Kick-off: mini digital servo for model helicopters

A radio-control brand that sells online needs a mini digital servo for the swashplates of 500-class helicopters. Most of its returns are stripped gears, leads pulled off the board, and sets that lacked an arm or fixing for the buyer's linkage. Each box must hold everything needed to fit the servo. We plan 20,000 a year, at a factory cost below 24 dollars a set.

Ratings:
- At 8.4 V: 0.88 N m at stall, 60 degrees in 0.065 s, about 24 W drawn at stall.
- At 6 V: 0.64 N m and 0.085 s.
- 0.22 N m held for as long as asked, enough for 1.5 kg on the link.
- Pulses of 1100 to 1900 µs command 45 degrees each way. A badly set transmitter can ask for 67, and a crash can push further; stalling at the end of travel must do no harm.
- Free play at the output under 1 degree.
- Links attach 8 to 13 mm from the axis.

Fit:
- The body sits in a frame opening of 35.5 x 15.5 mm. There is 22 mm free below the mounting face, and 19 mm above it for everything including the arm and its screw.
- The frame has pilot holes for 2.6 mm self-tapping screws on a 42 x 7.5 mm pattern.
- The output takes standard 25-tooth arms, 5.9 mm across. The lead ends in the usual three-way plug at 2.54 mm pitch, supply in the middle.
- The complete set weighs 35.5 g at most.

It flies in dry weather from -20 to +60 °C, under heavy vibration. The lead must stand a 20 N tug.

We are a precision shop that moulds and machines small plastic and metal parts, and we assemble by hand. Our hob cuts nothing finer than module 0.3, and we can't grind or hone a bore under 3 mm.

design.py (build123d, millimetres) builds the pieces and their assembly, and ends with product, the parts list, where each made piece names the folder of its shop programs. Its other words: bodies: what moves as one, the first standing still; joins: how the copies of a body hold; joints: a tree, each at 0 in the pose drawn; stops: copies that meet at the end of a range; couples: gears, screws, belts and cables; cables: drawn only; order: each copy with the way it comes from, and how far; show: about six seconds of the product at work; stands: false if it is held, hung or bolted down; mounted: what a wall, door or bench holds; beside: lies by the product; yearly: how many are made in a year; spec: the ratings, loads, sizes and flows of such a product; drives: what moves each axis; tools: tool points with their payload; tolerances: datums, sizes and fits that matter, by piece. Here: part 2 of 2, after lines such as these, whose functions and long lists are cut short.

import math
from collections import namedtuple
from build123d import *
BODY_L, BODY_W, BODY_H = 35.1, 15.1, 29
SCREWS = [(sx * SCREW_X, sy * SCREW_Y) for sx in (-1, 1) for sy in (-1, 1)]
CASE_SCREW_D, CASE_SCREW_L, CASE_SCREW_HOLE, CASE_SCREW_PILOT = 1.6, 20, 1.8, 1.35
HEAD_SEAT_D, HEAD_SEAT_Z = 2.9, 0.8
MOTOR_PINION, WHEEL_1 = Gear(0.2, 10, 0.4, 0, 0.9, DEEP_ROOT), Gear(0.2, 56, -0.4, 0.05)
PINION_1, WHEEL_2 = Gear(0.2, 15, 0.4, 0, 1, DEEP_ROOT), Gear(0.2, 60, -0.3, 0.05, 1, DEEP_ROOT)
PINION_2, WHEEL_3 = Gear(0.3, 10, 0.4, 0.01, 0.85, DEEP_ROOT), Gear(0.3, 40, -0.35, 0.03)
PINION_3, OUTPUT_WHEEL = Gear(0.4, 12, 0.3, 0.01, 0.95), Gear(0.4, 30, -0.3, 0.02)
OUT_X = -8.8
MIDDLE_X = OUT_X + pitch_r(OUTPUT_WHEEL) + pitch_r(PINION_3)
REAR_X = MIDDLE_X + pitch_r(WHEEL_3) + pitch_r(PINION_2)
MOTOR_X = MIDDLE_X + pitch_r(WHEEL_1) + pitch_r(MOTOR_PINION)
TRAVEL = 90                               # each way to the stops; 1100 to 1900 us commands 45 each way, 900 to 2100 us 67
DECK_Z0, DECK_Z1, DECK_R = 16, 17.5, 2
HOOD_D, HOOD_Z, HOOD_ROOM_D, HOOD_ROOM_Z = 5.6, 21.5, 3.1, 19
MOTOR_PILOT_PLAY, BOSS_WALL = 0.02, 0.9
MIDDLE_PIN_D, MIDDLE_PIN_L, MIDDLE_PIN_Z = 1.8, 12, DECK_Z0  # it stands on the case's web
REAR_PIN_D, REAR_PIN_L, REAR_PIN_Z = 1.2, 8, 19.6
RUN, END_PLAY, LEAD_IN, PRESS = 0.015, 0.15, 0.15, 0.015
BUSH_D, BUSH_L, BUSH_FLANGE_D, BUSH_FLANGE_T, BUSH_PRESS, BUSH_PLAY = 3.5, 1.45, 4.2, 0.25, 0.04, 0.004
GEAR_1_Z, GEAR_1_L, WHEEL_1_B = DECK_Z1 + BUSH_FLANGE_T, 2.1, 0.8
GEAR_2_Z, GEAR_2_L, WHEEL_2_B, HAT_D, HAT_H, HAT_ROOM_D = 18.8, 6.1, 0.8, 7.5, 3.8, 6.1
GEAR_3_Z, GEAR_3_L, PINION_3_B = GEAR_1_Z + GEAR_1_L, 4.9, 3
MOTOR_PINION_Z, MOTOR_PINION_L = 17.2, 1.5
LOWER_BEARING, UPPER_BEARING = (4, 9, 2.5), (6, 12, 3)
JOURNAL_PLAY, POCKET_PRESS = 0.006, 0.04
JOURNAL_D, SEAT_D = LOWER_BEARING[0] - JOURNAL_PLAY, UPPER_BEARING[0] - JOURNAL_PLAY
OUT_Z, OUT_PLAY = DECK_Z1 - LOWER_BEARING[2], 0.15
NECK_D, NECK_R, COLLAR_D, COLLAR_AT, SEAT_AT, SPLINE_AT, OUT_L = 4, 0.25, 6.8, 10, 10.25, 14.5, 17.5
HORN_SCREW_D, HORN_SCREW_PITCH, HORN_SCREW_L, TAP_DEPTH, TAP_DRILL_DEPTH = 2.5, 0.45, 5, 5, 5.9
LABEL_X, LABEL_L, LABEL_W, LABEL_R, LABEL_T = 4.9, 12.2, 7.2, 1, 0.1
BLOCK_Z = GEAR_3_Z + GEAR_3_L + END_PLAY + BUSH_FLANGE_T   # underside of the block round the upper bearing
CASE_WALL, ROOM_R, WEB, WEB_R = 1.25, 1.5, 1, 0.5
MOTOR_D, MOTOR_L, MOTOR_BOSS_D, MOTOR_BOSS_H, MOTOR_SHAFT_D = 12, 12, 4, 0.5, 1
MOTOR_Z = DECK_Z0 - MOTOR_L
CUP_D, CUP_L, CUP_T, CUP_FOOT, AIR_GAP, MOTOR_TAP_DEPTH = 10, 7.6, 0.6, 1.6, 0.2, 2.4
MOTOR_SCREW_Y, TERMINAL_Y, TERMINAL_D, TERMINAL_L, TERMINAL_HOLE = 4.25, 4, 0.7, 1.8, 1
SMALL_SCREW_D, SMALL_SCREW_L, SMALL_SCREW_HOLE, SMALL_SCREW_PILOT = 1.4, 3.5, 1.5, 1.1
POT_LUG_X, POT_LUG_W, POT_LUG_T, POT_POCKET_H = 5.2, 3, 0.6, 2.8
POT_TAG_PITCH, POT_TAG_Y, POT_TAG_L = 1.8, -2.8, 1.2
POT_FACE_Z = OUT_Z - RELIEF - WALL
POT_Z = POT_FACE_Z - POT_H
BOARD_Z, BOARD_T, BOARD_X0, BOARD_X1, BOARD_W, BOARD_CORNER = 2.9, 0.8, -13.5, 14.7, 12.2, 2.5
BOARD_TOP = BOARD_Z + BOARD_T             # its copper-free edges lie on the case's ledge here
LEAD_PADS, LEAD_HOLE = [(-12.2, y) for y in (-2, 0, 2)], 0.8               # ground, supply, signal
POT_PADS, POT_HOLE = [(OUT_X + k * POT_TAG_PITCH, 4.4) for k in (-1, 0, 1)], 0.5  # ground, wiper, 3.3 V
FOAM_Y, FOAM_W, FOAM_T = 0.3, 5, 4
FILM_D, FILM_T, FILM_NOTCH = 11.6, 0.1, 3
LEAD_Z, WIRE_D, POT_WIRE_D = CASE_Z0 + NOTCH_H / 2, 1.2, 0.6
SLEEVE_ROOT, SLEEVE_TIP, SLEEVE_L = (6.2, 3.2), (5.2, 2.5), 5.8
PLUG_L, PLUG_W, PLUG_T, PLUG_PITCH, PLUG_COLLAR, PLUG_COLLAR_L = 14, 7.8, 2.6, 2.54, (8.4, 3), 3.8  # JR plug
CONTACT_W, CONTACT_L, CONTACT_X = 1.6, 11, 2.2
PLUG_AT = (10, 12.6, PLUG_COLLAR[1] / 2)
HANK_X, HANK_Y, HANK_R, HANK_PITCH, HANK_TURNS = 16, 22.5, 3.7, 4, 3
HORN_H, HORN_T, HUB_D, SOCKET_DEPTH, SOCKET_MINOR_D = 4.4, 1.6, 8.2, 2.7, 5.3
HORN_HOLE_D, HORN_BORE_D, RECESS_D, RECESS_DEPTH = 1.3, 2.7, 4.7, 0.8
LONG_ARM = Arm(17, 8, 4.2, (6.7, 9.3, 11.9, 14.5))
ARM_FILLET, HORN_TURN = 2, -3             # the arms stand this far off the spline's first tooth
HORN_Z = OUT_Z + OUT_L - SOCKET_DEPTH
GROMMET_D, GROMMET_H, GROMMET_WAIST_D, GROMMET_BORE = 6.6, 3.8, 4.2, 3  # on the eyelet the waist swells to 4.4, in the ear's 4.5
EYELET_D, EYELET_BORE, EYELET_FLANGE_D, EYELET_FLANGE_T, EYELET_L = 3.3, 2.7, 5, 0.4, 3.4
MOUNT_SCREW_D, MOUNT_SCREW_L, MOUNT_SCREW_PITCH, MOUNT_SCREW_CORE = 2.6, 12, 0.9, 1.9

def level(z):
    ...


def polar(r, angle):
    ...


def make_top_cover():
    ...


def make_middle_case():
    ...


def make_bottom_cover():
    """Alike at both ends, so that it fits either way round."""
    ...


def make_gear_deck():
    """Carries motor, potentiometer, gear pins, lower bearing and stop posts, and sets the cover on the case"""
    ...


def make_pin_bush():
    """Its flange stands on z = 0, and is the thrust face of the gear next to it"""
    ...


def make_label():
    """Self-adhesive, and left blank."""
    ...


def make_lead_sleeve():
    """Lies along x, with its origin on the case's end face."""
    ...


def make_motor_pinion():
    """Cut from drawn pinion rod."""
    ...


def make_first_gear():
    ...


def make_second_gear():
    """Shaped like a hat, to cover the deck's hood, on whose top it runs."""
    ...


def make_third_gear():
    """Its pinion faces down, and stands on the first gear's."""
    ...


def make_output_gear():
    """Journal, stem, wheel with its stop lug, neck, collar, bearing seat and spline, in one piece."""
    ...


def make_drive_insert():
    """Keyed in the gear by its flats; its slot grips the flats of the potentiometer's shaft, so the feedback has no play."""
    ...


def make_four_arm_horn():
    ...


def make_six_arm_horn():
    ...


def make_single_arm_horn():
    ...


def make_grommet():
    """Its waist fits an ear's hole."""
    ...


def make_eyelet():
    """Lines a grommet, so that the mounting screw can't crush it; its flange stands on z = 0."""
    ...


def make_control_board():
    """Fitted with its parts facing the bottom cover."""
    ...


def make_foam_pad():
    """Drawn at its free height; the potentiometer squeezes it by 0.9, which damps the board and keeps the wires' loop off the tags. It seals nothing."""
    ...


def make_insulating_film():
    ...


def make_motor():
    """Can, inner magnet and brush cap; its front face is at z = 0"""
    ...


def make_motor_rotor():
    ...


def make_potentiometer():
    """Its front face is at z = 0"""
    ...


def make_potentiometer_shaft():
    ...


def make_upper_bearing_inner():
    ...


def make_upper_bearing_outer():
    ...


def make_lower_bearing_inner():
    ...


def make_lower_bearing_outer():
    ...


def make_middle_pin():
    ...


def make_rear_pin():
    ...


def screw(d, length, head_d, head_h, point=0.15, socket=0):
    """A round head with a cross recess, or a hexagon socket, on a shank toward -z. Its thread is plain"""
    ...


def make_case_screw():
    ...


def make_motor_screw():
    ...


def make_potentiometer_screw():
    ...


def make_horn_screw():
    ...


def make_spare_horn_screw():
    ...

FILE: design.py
def make_mounting_screw():
    """Self-tapping, with a coarse thread from just under its head."""
    root, crest = MOUNT_SCREW_CORE / 2, MOUNT_SCREW_D / 2 + 0.05
    with BuildPart() as groove:
        with BuildLine():
            Helix(MOUNT_SCREW_PITCH, MOUNT_SCREW_PITCH, root)
        with BuildSketch(Plane.XZ):
            Polygon((root, -0.2), (crest, -0.42), (crest, 0.42), (root, 0.2), align=None)
        sweep(is_frenet=True)
    with BuildPart() as part:
        add(screw(MOUNT_SCREW_D, MOUNT_SCREW_L, 4.5, 1.6, 1.5, socket=1.5))
        for turn in range(math.ceil(MOUNT_SCREW_L / MOUNT_SCREW_PITCH)):
            add(Pos(0, 0, -(turn + 2) * MOUNT_SCREW_PITCH) * groove.part, mode=Mode.SUBTRACT)
    return part.part


def make_plug_housing():
    """The wires enter at x = 0."""
    ways = [k * PLUG_PITCH for k in (-1, 0, 1)]
    with BuildPart() as plug:
        with BuildSketch(Plane.YZ) as front:
            Rectangle(PLUG_W, PLUG_T)
            chamfer(front.vertices().group_by(Axis.Y)[0], 0.5)
        extrude(amount=PLUG_L)
        with BuildSketch(Plane.YZ):
            Rectangle(*PLUG_COLLAR)
        extrude(amount=PLUG_COLLAR_L)
        with BuildSketch(Plane.YZ):
            with Locations(*((y, 0) for y in ways)):
                Rectangle(CONTACT_W, CONTACT_W)
        extrude(amount=CONTACT_X + CONTACT_L, mode=Mode.SUBTRACT)
        with Locations(*((PLUG_L, y, 0) for y in ways)):
            Box(2, 1, 1, mode=Mode.SUBTRACT)
        # A window and a latch over each contact
        with BuildSketch(level(CONTACT_W / 2)):
            with Locations(*((0.62 * PLUG_L, y) for y in ways)):
                Rectangle(1.6, CONTACT_W + 0.4)
            with Locations(*((0.42 * PLUG_L, y + s * (CONTACT_W / 2 + 0.05)) for y in ways for s in (-1, 1))):
                Rectangle(5, 0.3)
        extrude(amount=1, mode=Mode.SUBTRACT)
    return plug.part


def make_plug_contact():
    with BuildPart() as contact:
        Box(CONTACT_L, CONTACT_W, CONTACT_W, align=(Align.MIN, Align.CENTER, Align.CENTER))
        with Locations((CONTACT_L, 0, 0)):
            Box(CONTACT_L, 0.7, 0.7, mode=Mode.SUBTRACT)
    return contact.part


# ---------------------------------------------------------------- places and wiring

def meshed(gear, mate, mate_turn, way):
    """The turn that puts a gear in mesh with its mate, from which it lies in the direction way."""
    return way + 180 + (180 - (mate_turn - way) * mate.teeth) / gear.teeth


TURN_3 = meshed(PINION_3, OUTPUT_WHEEL, 0, 0)
TURN_2 = meshed(PINION_2, WHEEL_3, TURN_3, 0)
TURN_1 = meshed(PINION_1, WHEEL_2, TURN_2, 180)
TURN_MOTOR = meshed(MOTOR_PINION, WHEEL_1, TURN_1, 0)


def lying(x, y, heading, head_d, d, length):
    """A headed part that lies on the floor on the rim at its origin and on its tip, which points along heading."""
    tilt = math.atan((head_d - d) / 2 / length)
    return Location((x, y, head_d / 2 * math.cos(tilt))) * Rot(0, 0, heading) * Rot(0, math.degrees(tilt) - 90, 0)


def lead(k):
    """One wire of the flat lead (-1 ground, 0 supply, 1 signal): from its pad through the sleeve and the hank to the plug."""
    wall, axis_z = -BODY_L / 2, HANK_R + WIRE_D / 2
    # Middle of the ribbon, its heading, and the way across it toward the signal wire
    ribbon = [((wall + CASE_WALL, 0, LEAD_Z), (-1, 0, 0), (0, 1, 0)),
              ((wall - SLEEVE_L, 0, LEAD_Z), (-1, 0, 0), (0, 1, 0)),
              ((-27.8, 4.6, LEAD_Z), (0, 1, 0), (0, 0, -1)),
              ((-23, 11.4, LEAD_Z), (1, 0.9, 0), (-0.5, 0.55, -0.7)),
              ((-12, 19, 3.4), (1, 0.5, 0.05), (-0.2, 0.4, -1)),
              ((2, HANK_Y, axis_z), (1, 0, 0), (0, 0, -1)),
              ((HANK_X + 5, HANK_Y, axis_z), (1, 0, 0), (0, 0, -1)),
              ((HANK_X + 9.5, HANK_Y + 4.5, axis_z), (0, 1, 0), (0, 0, -1)),
              ((HANK_X + 5, HANK_Y + 9, axis_z + 1), (-1, 0, 0.25), (-0.25, 0, -1)),
              ((HANK_X + 1, HANK_Y + 5.5, axis_z + 3), (-0.4, -1, 0.3), (-1, 0.2, -0.6))]
    for quarter in range(4 * HANK_TURNS + 1):
        y, z = polar(HANK_R, math.pi / 2 * (quarter + 1))
        ribbon.append(((HANK_X - HANK_PITCH * quarter / 4, HANK_Y + y, axis_z + z), (-HANK_PITCH / (2 * math.pi), -z, y), (-1.05, 0, 0)))
    ribbon.append(((PLUG_AT[0] - 6, PLUG_AT[1] + 5, 5.5), (0.1, -1, -0.7), (-1, 0, 0)))
    points = [["frame", [*LEAD_PADS[k + 1], BOARD_Z - WIRE_D / 2 - 0.05], [-1, -0.35 * k, 0]]]
    points += [["frame", list(Vector(at) + Vector(across).normalized() * k * WIRE_D * 1.02), list(heading)] for at, heading, across in ribbon]
    return points + [["frame", [PLUG_AT[0] + x, PLUG_AT[1] - k * PLUG_PITCH, PLUG_AT[2]], [1, 0, 0]] for x in (0, CONTACT_X)]


def pot_wire(k):
    """From a tag round the foam pad to a pad of the board (-1 ground, 0 wiper, 1 supply). The loop is about 18 long,
    so that the board is soldered outside the case; the three wires lie one above the other."""
    tag_x, (pad_x, pad_y), z = OUT_X - k * POT_TAG_PITCH, POT_PADS[k + 1], BOARD_TOP + 2.5 + 0.7 * k
    bend, far = 3.3 * POT_WIRE_D, OUT_X - 5.9
    points = [([tag_x, POT_TAG_Y, POT_Z - POT_TAG_L / 2 + 0.25 * k], [-0.7, -1, 0]), ([tag_x - 1.8, POT_TAG_Y - 1.2 + 0.3 * k, z], [-1, 0, 0]),
              ([far, 0, z], [0, 1, 0]), ([pad_x - bend, pad_y - 0.3 * (k < 0), z], [1, 0.4 * (k < 0), 0]), ([pad_x, pad_y, BOARD_TOP], [0, 0, -1])]
    return [["frame", at, way] for at, way in points]


if __name__ == "__main__":
    case_screw, motor_screw, pot_screw = make_case_screw(), make_motor_screw(), make_potentiometer_screw()
    grommet, eyelet, mounting_screw, contact = make_grommet(), make_eyelet(), make_mounting_screw(), make_plug_contact()
    bush = make_pin_bush()
    OVER = (180, 0, 0)
    assembly = Compound(children=[
        Location() * make_gear_deck(),  # Gear deck-1
        Location() * make_top_cover(),  # Top cover-1
        Location() * make_middle_case(),  # Middle case-1
        Location() * make_bottom_cover(),  # Bottom cover-1
        Location((LABEL_X, 0, BODY_H - LABEL_T)) * make_label(),  # Label-1
        *[Location((x, y, HEAD_SEAT_Z), OVER) * case_screw for x, y in SCREWS],  # Case screw
        Location((MOTOR_X, 0, DECK_Z0)) * make_motor(),  # Motor-1
        Location((MOTOR_X, 0, DECK_Z0)) * make_motor_rotor(),  # Motor rotor-1
        *[Location((MOTOR_X, s * MOTOR_SCREW_Y, DECK_Z1)) * motor_screw for s in (-1, 1)],  # Motor screw
        Location((MOTOR_X, 0, MOTOR_PINION_Z), (0, 0, TURN_MOTOR)) * make_motor_pinion(),  # Motor pinion-1
        Location((MIDDLE_X, 0, DECK_Z1)) * bush,  # Pin bush-1
        Location((MIDDLE_X, 0, BLOCK_Z), OVER) * bush,  # Pin bush-2
        Location((MIDDLE_X, 0, MIDDLE_PIN_Z)) * make_middle_pin(),  # Middle pin-1
        Location((REAR_X, 0, REAR_PIN_Z)) * make_rear_pin(),  # Rear pin-1
        Location((MIDDLE_X, 0, GEAR_1_Z), (0, 0, TURN_1)) * make_first_gear(),  # First gear-1
        Location((REAR_X, 0, GEAR_2_Z), (0, 0, TURN_2)) * make_second_gear(),  # Second gear-1
        Location((MIDDLE_X, 0, GEAR_3_Z), (0, 0, TURN_3)) * make_third_gear(),  # Third gear-1
        Location((OUT_X, 0, OUT_Z)) * make_output_gear(),  # Output gear-1
        Location((OUT_X, 0, OUT_Z)) * make_drive_insert(),  # Drive insert-1
        Location((OUT_X, 0, OUT_Z)) * make_lower_bearing_inner(),  # Lower bearing inner ring-1
        Location((OUT_X, 0, OUT_Z)) * make_lower_bearing_outer(),  # Lower bearing outer ring-1
        Location((OUT_X, 0, OUT_Z + SEAT_AT)) * make_upper_bearing_inner(),  # Upper bearing inner ring-1
        Location((OUT_X, 0, OUT_Z + SEAT_AT)) * make_upper_bearing_outer(),  # Upper bearing outer ring-1
        Location((OUT_X, 0, POT_FACE_Z)) * make_potentiometer(),  # Potentiometer-1
        Location((OUT_X, 0, POT_FACE_Z)) * make_potentiometer_shaft(),  # Potentiometer shaft-1
        *[Location((OUT_X + s * POT_LUG_X, 0, POT_FACE_Z - POT_POCKET_H - POT_LUG_T), OVER) * pot_screw for s in (-1, 1)],  # Potentiometer screw
        Location((0, 0, BOARD_TOP), OVER) * make_control_board(),  # Control board-1
        Location((OUT_X, FOAM_Y, BOARD_TOP)) * make_foam_pad(),  # Foam pad-1
        Location((MOTOR_X, 0, MOTOR_Z - FILM_T)) * make_insulating_film(),  # Insulating film-1
        Location((-BODY_L / 2, 0, LEAD_Z)) * make_lead_sleeve(),  # Lead sleeve-1
        Location(PLUG_AT) * make_plug_housing(),  # Plug housing-1
        *[Location(PLUG_AT) * Location((CONTACT_X, k * PLUG_PITCH, 0)) * contact for k in (-1, 0, 1)],  # Plug contact
        Location((OUT_X, 0, HORN_Z)) * make_four_arm_horn(),  # Four-arm horn-1
        Location((OUT_X, 0, HORN_Z + HORN_H - RECESS_DEPTH), (0, 0, 50)) * make_horn_screw(),  # Horn screw-1
        Location((13.5, -36.5, HORN_H), (180, 0, -12)) * make_six_arm_horn(),  # Six-arm horn-1
        Location((35, -1, HORN_H), (180, 0, 111)) * make_single_arm_horn(),  # Single-arm horn-1
        *[Location((x, y, 0)) * grommet for x, y in ((-28, -10), (-32.5, -15.8), (-18, -32.5))],  # Grommet
        Location((-25, -20.6, GROMMET_D / 2), (0, 0, 180)) * Rot(0, 90, 0) * grommet,  # Grommet-4
        *[Location((x, y, EYELET_FLANGE_T), OVER) * eyelet for x, y in ((-21, -19.8), (1.5, -19.8), (7.2, -19.6))],  # Eyelet
        lying(-1, -25.3, 0, EYELET_FLANGE_D, EYELET_D, EYELET_L) * eyelet,  # Eyelet-4
        *[lying(x, y, heading, 4.5, MOUNT_SCREW_D, 10.5) * mounting_screw for x, y, heading in ((-14, -19.6, 0), (-14.5, -24.8, 0), (-12, -30, -35), (-19, -25, -135))],  # Mounting screw
        lying(-31, -27, -85, 5.7, HORN_SCREW_D, 5.7) * make_spare_horn_screw(),  # Spare horn screw-1
    ])


def male(d, pitch, length):
    return [{"male": True, "d": d, "pitch": pitch, "from": [0, 0, 0], "to": [0, 0, -length]}]


def made(folder, material, finish, **more):
    return {"folder": folder, "material": material, "finish": finish, **more}


def hinge(name, body, x, z, **more):
    return {"name": name, "type": "hinge", "on": "frame", "moves": body, "at": [x, 0, z], "axis": [0, 0, 1], **more}


def held(x, z, d, size, **more):
    return {"at": [x, 0, z], "d": d, "size": size, **more}


def put(*copies, way=(0, 0, 1), travel=15):
    return {"put": list(copies), "from": list(way), "travel": travel}


def numbered(name, count):
    return [f"{name}-{k + 1}" for k in range(count)]


BELOW = (0, 0, -1)
POCKET_BAND, BUSH_BAND, BORE_BAND = [-0.06, 0.04], [-0.035, 0.035], [-0.004, 0.004]
PIN_BAND, PILOT_BAND, SEAT_ZONE = [-0.025, 0.04], [-0.02, 0.055], 0.11
NYLON, COVER_BLACK, HORN_BLACK = "PA6-GF30", "#343434 plastic", "#222224 plastic"
GEAR_STEEL, BRASS = "case-hardening steel 16MnCr5", "brass C360"
MOTOR = "coreless brushed DC motor 12 x 12, 8.4 V 2.9 A at stall, 37500 rpm, 6 mN m"
POT = "servo potentiometer 5 kohm, 220 degrees, flatted shaft"
UPPER, LOWER = "ball bearing MR126 6x12x3, open", "ball bearing 684 4x9x2.5, open"
PLUG = "JR servo plug, 3 ways at 2.54 mm, gold-plated crimp contacts 3 A"
LOOSE = ["Six-arm horn-1", "Single-arm horn-1", *numbered("Grommet", 4), *numbered("Eyelet", 4), *numbered("Mounting screw", 4), "Spare horn screw-1"]

product = {
    "name": "Mini coreless digital RC servo",
    "yearly": 20000,
    "pieces": {
        "Top cover": made("top_cover", NYLON, COVER_BLACK),
        "Middle case": made("middle_case", "aluminium 6063-T6", "#96102e anodised", inside="aluminium"),
        "Bottom cover": made("bottom_cover", NYLON, COVER_BLACK),
        "Gear deck": made("gear_deck", NYLON, COVER_BLACK),
        "Label": made("label", "PET", "#121214 plastic"),
        "Lead sleeve": made("lead_sleeve", "TPE", "black rubber"),
        "Motor pinion": made("motor_pinion", BRASS, "brass"),
        "Pin bush": made("pin_bush", BRASS, "brass"),
        "First gear": made("first_gear", GEAR_STEEL, "steel"),
        "Second gear": made("second_gear", GEAR_STEEL, "steel"),
        "Third gear": made("third_gear", GEAR_STEEL, "steel"),
        "Output gear": made("output_gear", GEAR_STEEL, "steel", threads=[
            {"male": False, "d": HORN_SCREW_D, "pitch": HORN_SCREW_PITCH, "from": [0, 0, OUT_L], "to": [0, 0, OUT_L - TAP_DEPTH]}]),
        "Drive insert": made("drive_insert", "acetal (POM)", "white plastic"),
        "Control board": made("control_board", "FR4", "green"),
        "Foam pad": made("foam_pad", "foam", "dark grey foam"),
        "Insulating film": made("insulating_film", "PET", "clear"),
        "Four-arm horn": made("four_arm_horn", NYLON, HORN_BLACK),
        "Six-arm horn": made("six_arm_horn", NYLON, HORN_BLACK),
        "Single-arm horn": made("single_arm_horn", NYLON, HORN_BLACK),
        "Grommet": made("grommet", "rubber NBR", "black rubber"),
        "Eyelet": made("eyelet", "brass C260", "nickel"),
        "Motor": {"bought": MOTOR, "material": "steel", "finish": "steel", "grams": 6.5, "threads": [
            {"male": False, "d": SMALL_SCREW_D, "pitch": 0.3, "from": [0, s * MOTOR_SCREW_Y, 0], "to": [0, s * MOTOR_SCREW_Y, -MOTOR_TAP_DEPTH]} for s in (-1, 1)]},
        "Motor rotor": {"bought": MOTOR, "material": "steel", "finish": "steel", "grams": 1},
        "Potentiometer": {"bought": POT, "finish": "black plastic", "grams": 0.7},
        "Potentiometer shaft": {"bought": POT, "material": "brass", "finish": "brass", "grams": 0.12},
        "Upper bearing inner ring": {"bought": UPPER, "material": "steel", "finish": "steel", "grams": 0.3},
        "Upper bearing outer ring": {"bought": UPPER, "material": "steel", "finish": "steel", "grams": 0.95},
        "Lower bearing inner ring": {"bought": LOWER, "material": "steel", "finish": "steel", "grams": 0.15},
        "Lower bearing outer ring": {"bought": LOWER, "material": "steel", "finish": "steel", "grams": 0.45},
        "Middle pin": {"bought": "hardened and ground steel dowel pin 1.8x12, h6", "material": "steel", "finish": "steel"},
        "Rear pin": {"bought": "hardened and ground steel dowel pin 1.2x8, h6", "material": "steel", "finish": "steel"},
        "Case screw": {"bought": "thread-forming pan head screw for plastics 1.6x20", "material": "steel", "finish": "blackened steel",
                       "threads": male(CASE_SCREW_D, -0.5, CASE_SCREW_L)},
        "Motor screw": {"bought": "precision pan head screw M1.4x3.5, with thread lock", "material": "steel", "finish": "blackened steel",
                        "threads": male(SMALL_SCREW_D, 0.3, SMALL_SCREW_L)},
        "Potentiometer screw": {"bought": "thread-forming pan head screw for plastics 1.4x3.5", "material": "steel", "finish": "blackened steel",
                                "threads": male(SMALL_SCREW_D, -0.45, SMALL_SCREW_L)},
        "Horn screw": {"bought": "pan head screw JIS B 1111 M2.5x5, with thread lock", "material": "steel", "finish": "blackened steel",
                       "threads": male(HORN_SCREW_D, HORN_SCREW_PITCH, HORN_SCREW_L)},
        "Spare horn screw": {"bought": "truss head screw JIS B 1111 M2.5x6", "material": "steel", "finish": "blackened steel"},
        "Mounting screw": {"bought": "self-tapping socket button head screw 2.6x12", "material": "steel", "finish": "blackened steel"},
        "Plug housing": {"bought": PLUG, "finish": "black plastic", "grams": 0.25},
        "Plug contact": {"bought": PLUG, "material": "brass", "finish": "gold", "grams": 0.06},
    },
    "bodies": {
        "frame": ["Gear deck-1"],
        "output": ["Output gear-1", "Drive insert-1", "Potentiometer shaft-1", "Upper bearing inner ring-1",
                   "Lower bearing inner ring-1", "Four-arm horn-1", "Horn screw-1"],
        "gear 3": ["Third gear-1"],
        "gear 2": ["Second gear-1"],
        "gear 1": ["First gear-1"],
        "rotor": ["Motor rotor-1", "Motor pinion-1"],
    },
    # The potentiometer's shaft is keyed in the insert, and the horn on the spline.
    # The gear pins are a push fit at both ends, and are shut in between case, deck and cover.
    "joins": [
        ["Motor pinion-1", "Motor rotor-1", "press"],
        ["Drive insert-1", "Output gear-1", "press"],
        *[[copy, "Gear deck-1", "press"] for copy in ("Pin bush-1", "Lower bearing outer ring-1", "Middle case-1")],
        *[[copy, "Top cover-1", "press"] for copy in ("Pin bush-2", "Upper bearing outer ring-1")],
        ["Control board-1", "Motor-1", "solder"],
        ["Label-1", "Top cover-1", "glue"], ["Insulating film-1", "Motor-1", "glue"], ["Foam pad-1", "Control board-1", "glue"],
    ],
    "joints": [
        hinge("output", "output", OUT_X, OUT_Z + SEAT_AT, range=[-TRAVEL, TRAVEL]),
        hinge("gear 3", "gear 3", MIDDLE_X, GEAR_3_Z + GEAR_3_L / 2),
        hinge("gear 2", "gear 2", REAR_X, (HOOD_Z + GEAR_2_Z + GEAR_2_L) / 2),
        hinge("gear 1", "gear 1", MIDDLE_X, GEAR_1_Z + GEAR_1_L / 2),
        hinge("rotor", "rotor", MOTOR_X, DECK_Z0),
    ],
    "stops": [{"joint": "output", "at": s * TRAVEL, "between": ["Output gear-1", "Gear deck-1"]} for s in (-1, 1)],
    "couples": [
        {"follows": "gear 3", "drive": "output", "ratio": -OUTPUT_WHEEL.teeth / PINION_3.teeth, "between": ["Third gear-1", "Output gear-1"]},
        {"follows": "gear 2", "drive": "gear 3", "ratio": -WHEEL_3.teeth / PINION_2.teeth, "between": ["Second gear-1", "Third gear-1"]},
        {"follows": "gear 1", "drive": "gear 2", "ratio": -WHEEL_2.teeth / PINION_1.teeth, "between": ["First gear-1", "Second gear-1"]},
        {"follows": "rotor", "drive": "gear 1", "ratio": -WHEEL_1.teeth / MOTOR_PINION.teeth, "between": ["Motor pinion-1", "First gear-1"]},
    ],
    "drives": [{"joint": "output", "by": ["Motor-1", "Motor rotor-1"], "rated": 0.22, "peak": 0.88, "speed": 923, "brake": False}],
    # The lasting torque holds 1.5 kg at the outermost hole.
    "tools": [{"on": "Four-arm horn-1", "at": [OUT_X + LONG_ARM.holes[-1] * math.cos(math.radians(HORN_TURN - 90)),
                                               LONG_ARM.holes[-1] * math.sin(math.radians(HORN_TURN - 90)), HORN_Z + HORN_H], "payload_kg": 1.5}],
    # Supply: 6.0 to 8.4 V, 2.9 A at stall, from the receiver by the red and black wires to J1.
    # Logic: 3.3 V, 10 mA, from regulator U2, for controller U1 and the potentiometer.
    # Signal: pulses of 1520 us at neutral, by the white wire and R1 to U1.
    # Motor: bridge Q1 to Q4, 4 A; its two pins are soldered into J2.
    # Potentiometer: three thin wires, in a loop, from J3; the wiper goes to an analogue input of U1.
    # U1 closes the position loop, and cuts the drive to a fifth while the wiper shows a blocked output; its firmware is left out
    # There is no brake, fan or stop button: cutting the supply stops the drive.
    "cables": [
        *[{"d": WIRE_D, "finish": f"{colour} plastic", "through": lead(k)} for k, colour in ((-1, "black"), (0, "#d02038"), (1, "white"))],
        *[{"d": POT_WIRE_D, "finish": f"{colour} plastic", "through": pot_wire(k)} for k, colour in ((-1, "black"), (0, "yellow"), (1, "red"))],
    ],
    # Teeth, pins and bearings get a PTFE grease (friction 0.1 or less), and the motor's seat heat paste; neither is drawn
    # The potentiometer goes in with its wires on. They and the sleeved lead are soldered to the board outside the case;
    # then the board is laid on the case's ledge, and the motor's pins are soldered from below.
    # Gear 3 reaches into the output gear's neck, so the two go down together: its bore meets the pin 5 before the journal meets its bearing.
    "order": [
        {"put": ["Gear deck-1"]},
        put("Pin bush-1"),
        put("Lower bearing inner ring-1", "Lower bearing outer ring-1"),
        {"group": "motor", "steps": [{"put": ["Motor-1", "Motor rotor-1"]}, put("Motor pinion-1"), put("Insulating film-1", way=BELOW)]},
        put("@motor", way=BELOW),
        put(*numbered("Motor screw", 2)),
        put("Middle case-1", way=BELOW, travel=20),
        put("Middle pin-1", "Rear pin-1"),
        put("First gear-1"),
        put("Second gear-1"),
        {"group": "output", "steps": [{"put": ["Output gear-1"]}, put("Drive insert-1", way=BELOW), put("Third gear-1", way=(1, 0, 0))]},
        put("@output"),
        {"group": "cover", "steps": [{"put": ["Top cover-1"]}, put("Pin bush-2", way=BELOW),
                                     put("Upper bearing inner ring-1", "Upper bearing outer ring-1", way=BELOW)]},
        put("@cover", travel=20),
        put("Potentiometer-1", "Potentiometer shaft-1", way=BELOW, travel=20),
        put(*numbered("Potentiometer screw", 2), way=BELOW),
        {"group": "board", "steps": [{"put": ["Control board-1"]}, put("Foam pad-1")]},
        put("@board", way=BELOW),
        put("Lead sleeve-1", way=BELOW),
        put("Bottom cover-1", way=BELOW),
        put(*numbered("Case screw", 4), way=BELOW, travel=25),
        put("Label-1"),
        put("Four-arm horn-1"),
        put("Horn screw-1"),
        put("Plug housing-1", *numbered("Plug contact", 3)),
        put(*LOOSE),
    ],
    "show": [{"move": {"output": 45}, "seconds": 0.9}, {"move": {"output": -45}, "seconds": 1.3}, {"move": {"output": 67}, "seconds": 1.4},
             {"move": {"output": -67}, "seconds": 1.6}, {"move": {"output": 0}, "seconds": 0.9}],

    # The moulds' pins are left full and lapped down at the first trial, which sets the seats' sizes and the gears' centres.
    # The band of a gear's bore holds after honing, when each is tried on a go and no-go plug gauge.
    "tolerances": {
        "Gear deck": {"features": [held(OUT_X, DECK_Z0, LOWER_BEARING[1] - POCKET_PRESS, POCKET_BAND),
                                   held(MIDDLE_X, DECK_Z0 + 0.5, BUSH_D - BUSH_PRESS, BUSH_BAND, position=SEAT_ZONE),
                                   held(REAR_X, REAR_PIN_Z + 1, REAR_PIN_D, PIN_BAND, position=SEAT_ZONE),
                                   held(MOTOR_X, DECK_Z0 + 0.4, MOTOR_BOSS_D + MOTOR_PILOT_PLAY, PILOT_BAND, position=SEAT_ZONE)]},
        "Top cover": {"features": [held(OUT_X, BLOCK_Z + 2, UPPER_BEARING[1] - POCKET_PRESS, POCKET_BAND),
                                   held(MIDDLE_X, BLOCK_Z + 0.5, BUSH_D - BUSH_PRESS, BUSH_BAND, position=SEAT_ZONE),
                                   held(REAR_X, BLOCK_Z + 1, REAR_PIN_D, PIN_BAND, position=SEAT_ZONE)]},
        "Output gear": {"features": [held(0, LOWER_BEARING[2] / 2, JOURNAL_D, "js5"), held(0, SEAT_AT + UPPER_BEARING[2] / 2, SEAT_D, "js5")]},
        "Motor pinion": {"features": [held(0, MOTOR_PINION_L / 2, MOTOR_SHAFT_D - PRESS, [-0.003, 0.002])]},
        **{gear: {"features": [held(0, length - 1, pin_d + RUN, BORE_BAND, position=0.04)]} for gear, length, pin_d in (
            ("First gear", GEAR_1_L, MIDDLE_PIN_D), ("Second gear", GEAR_2_L, REAR_PIN_D), ("Third gear", GEAR_3_L, MIDDLE_PIN_D))},
    },
    "beside": LOOSE,
    "stands": False,
    "mounted": ["Top cover-1"],               # by its ears, in the model's frame
    "spec": {
        "grams": 35.5,
        "volts": 8.4, "watts": 24, "celsius": [-20, 60],
        "loads": [{"joint": "output", "newton_metres": 0.88}],
    },
}
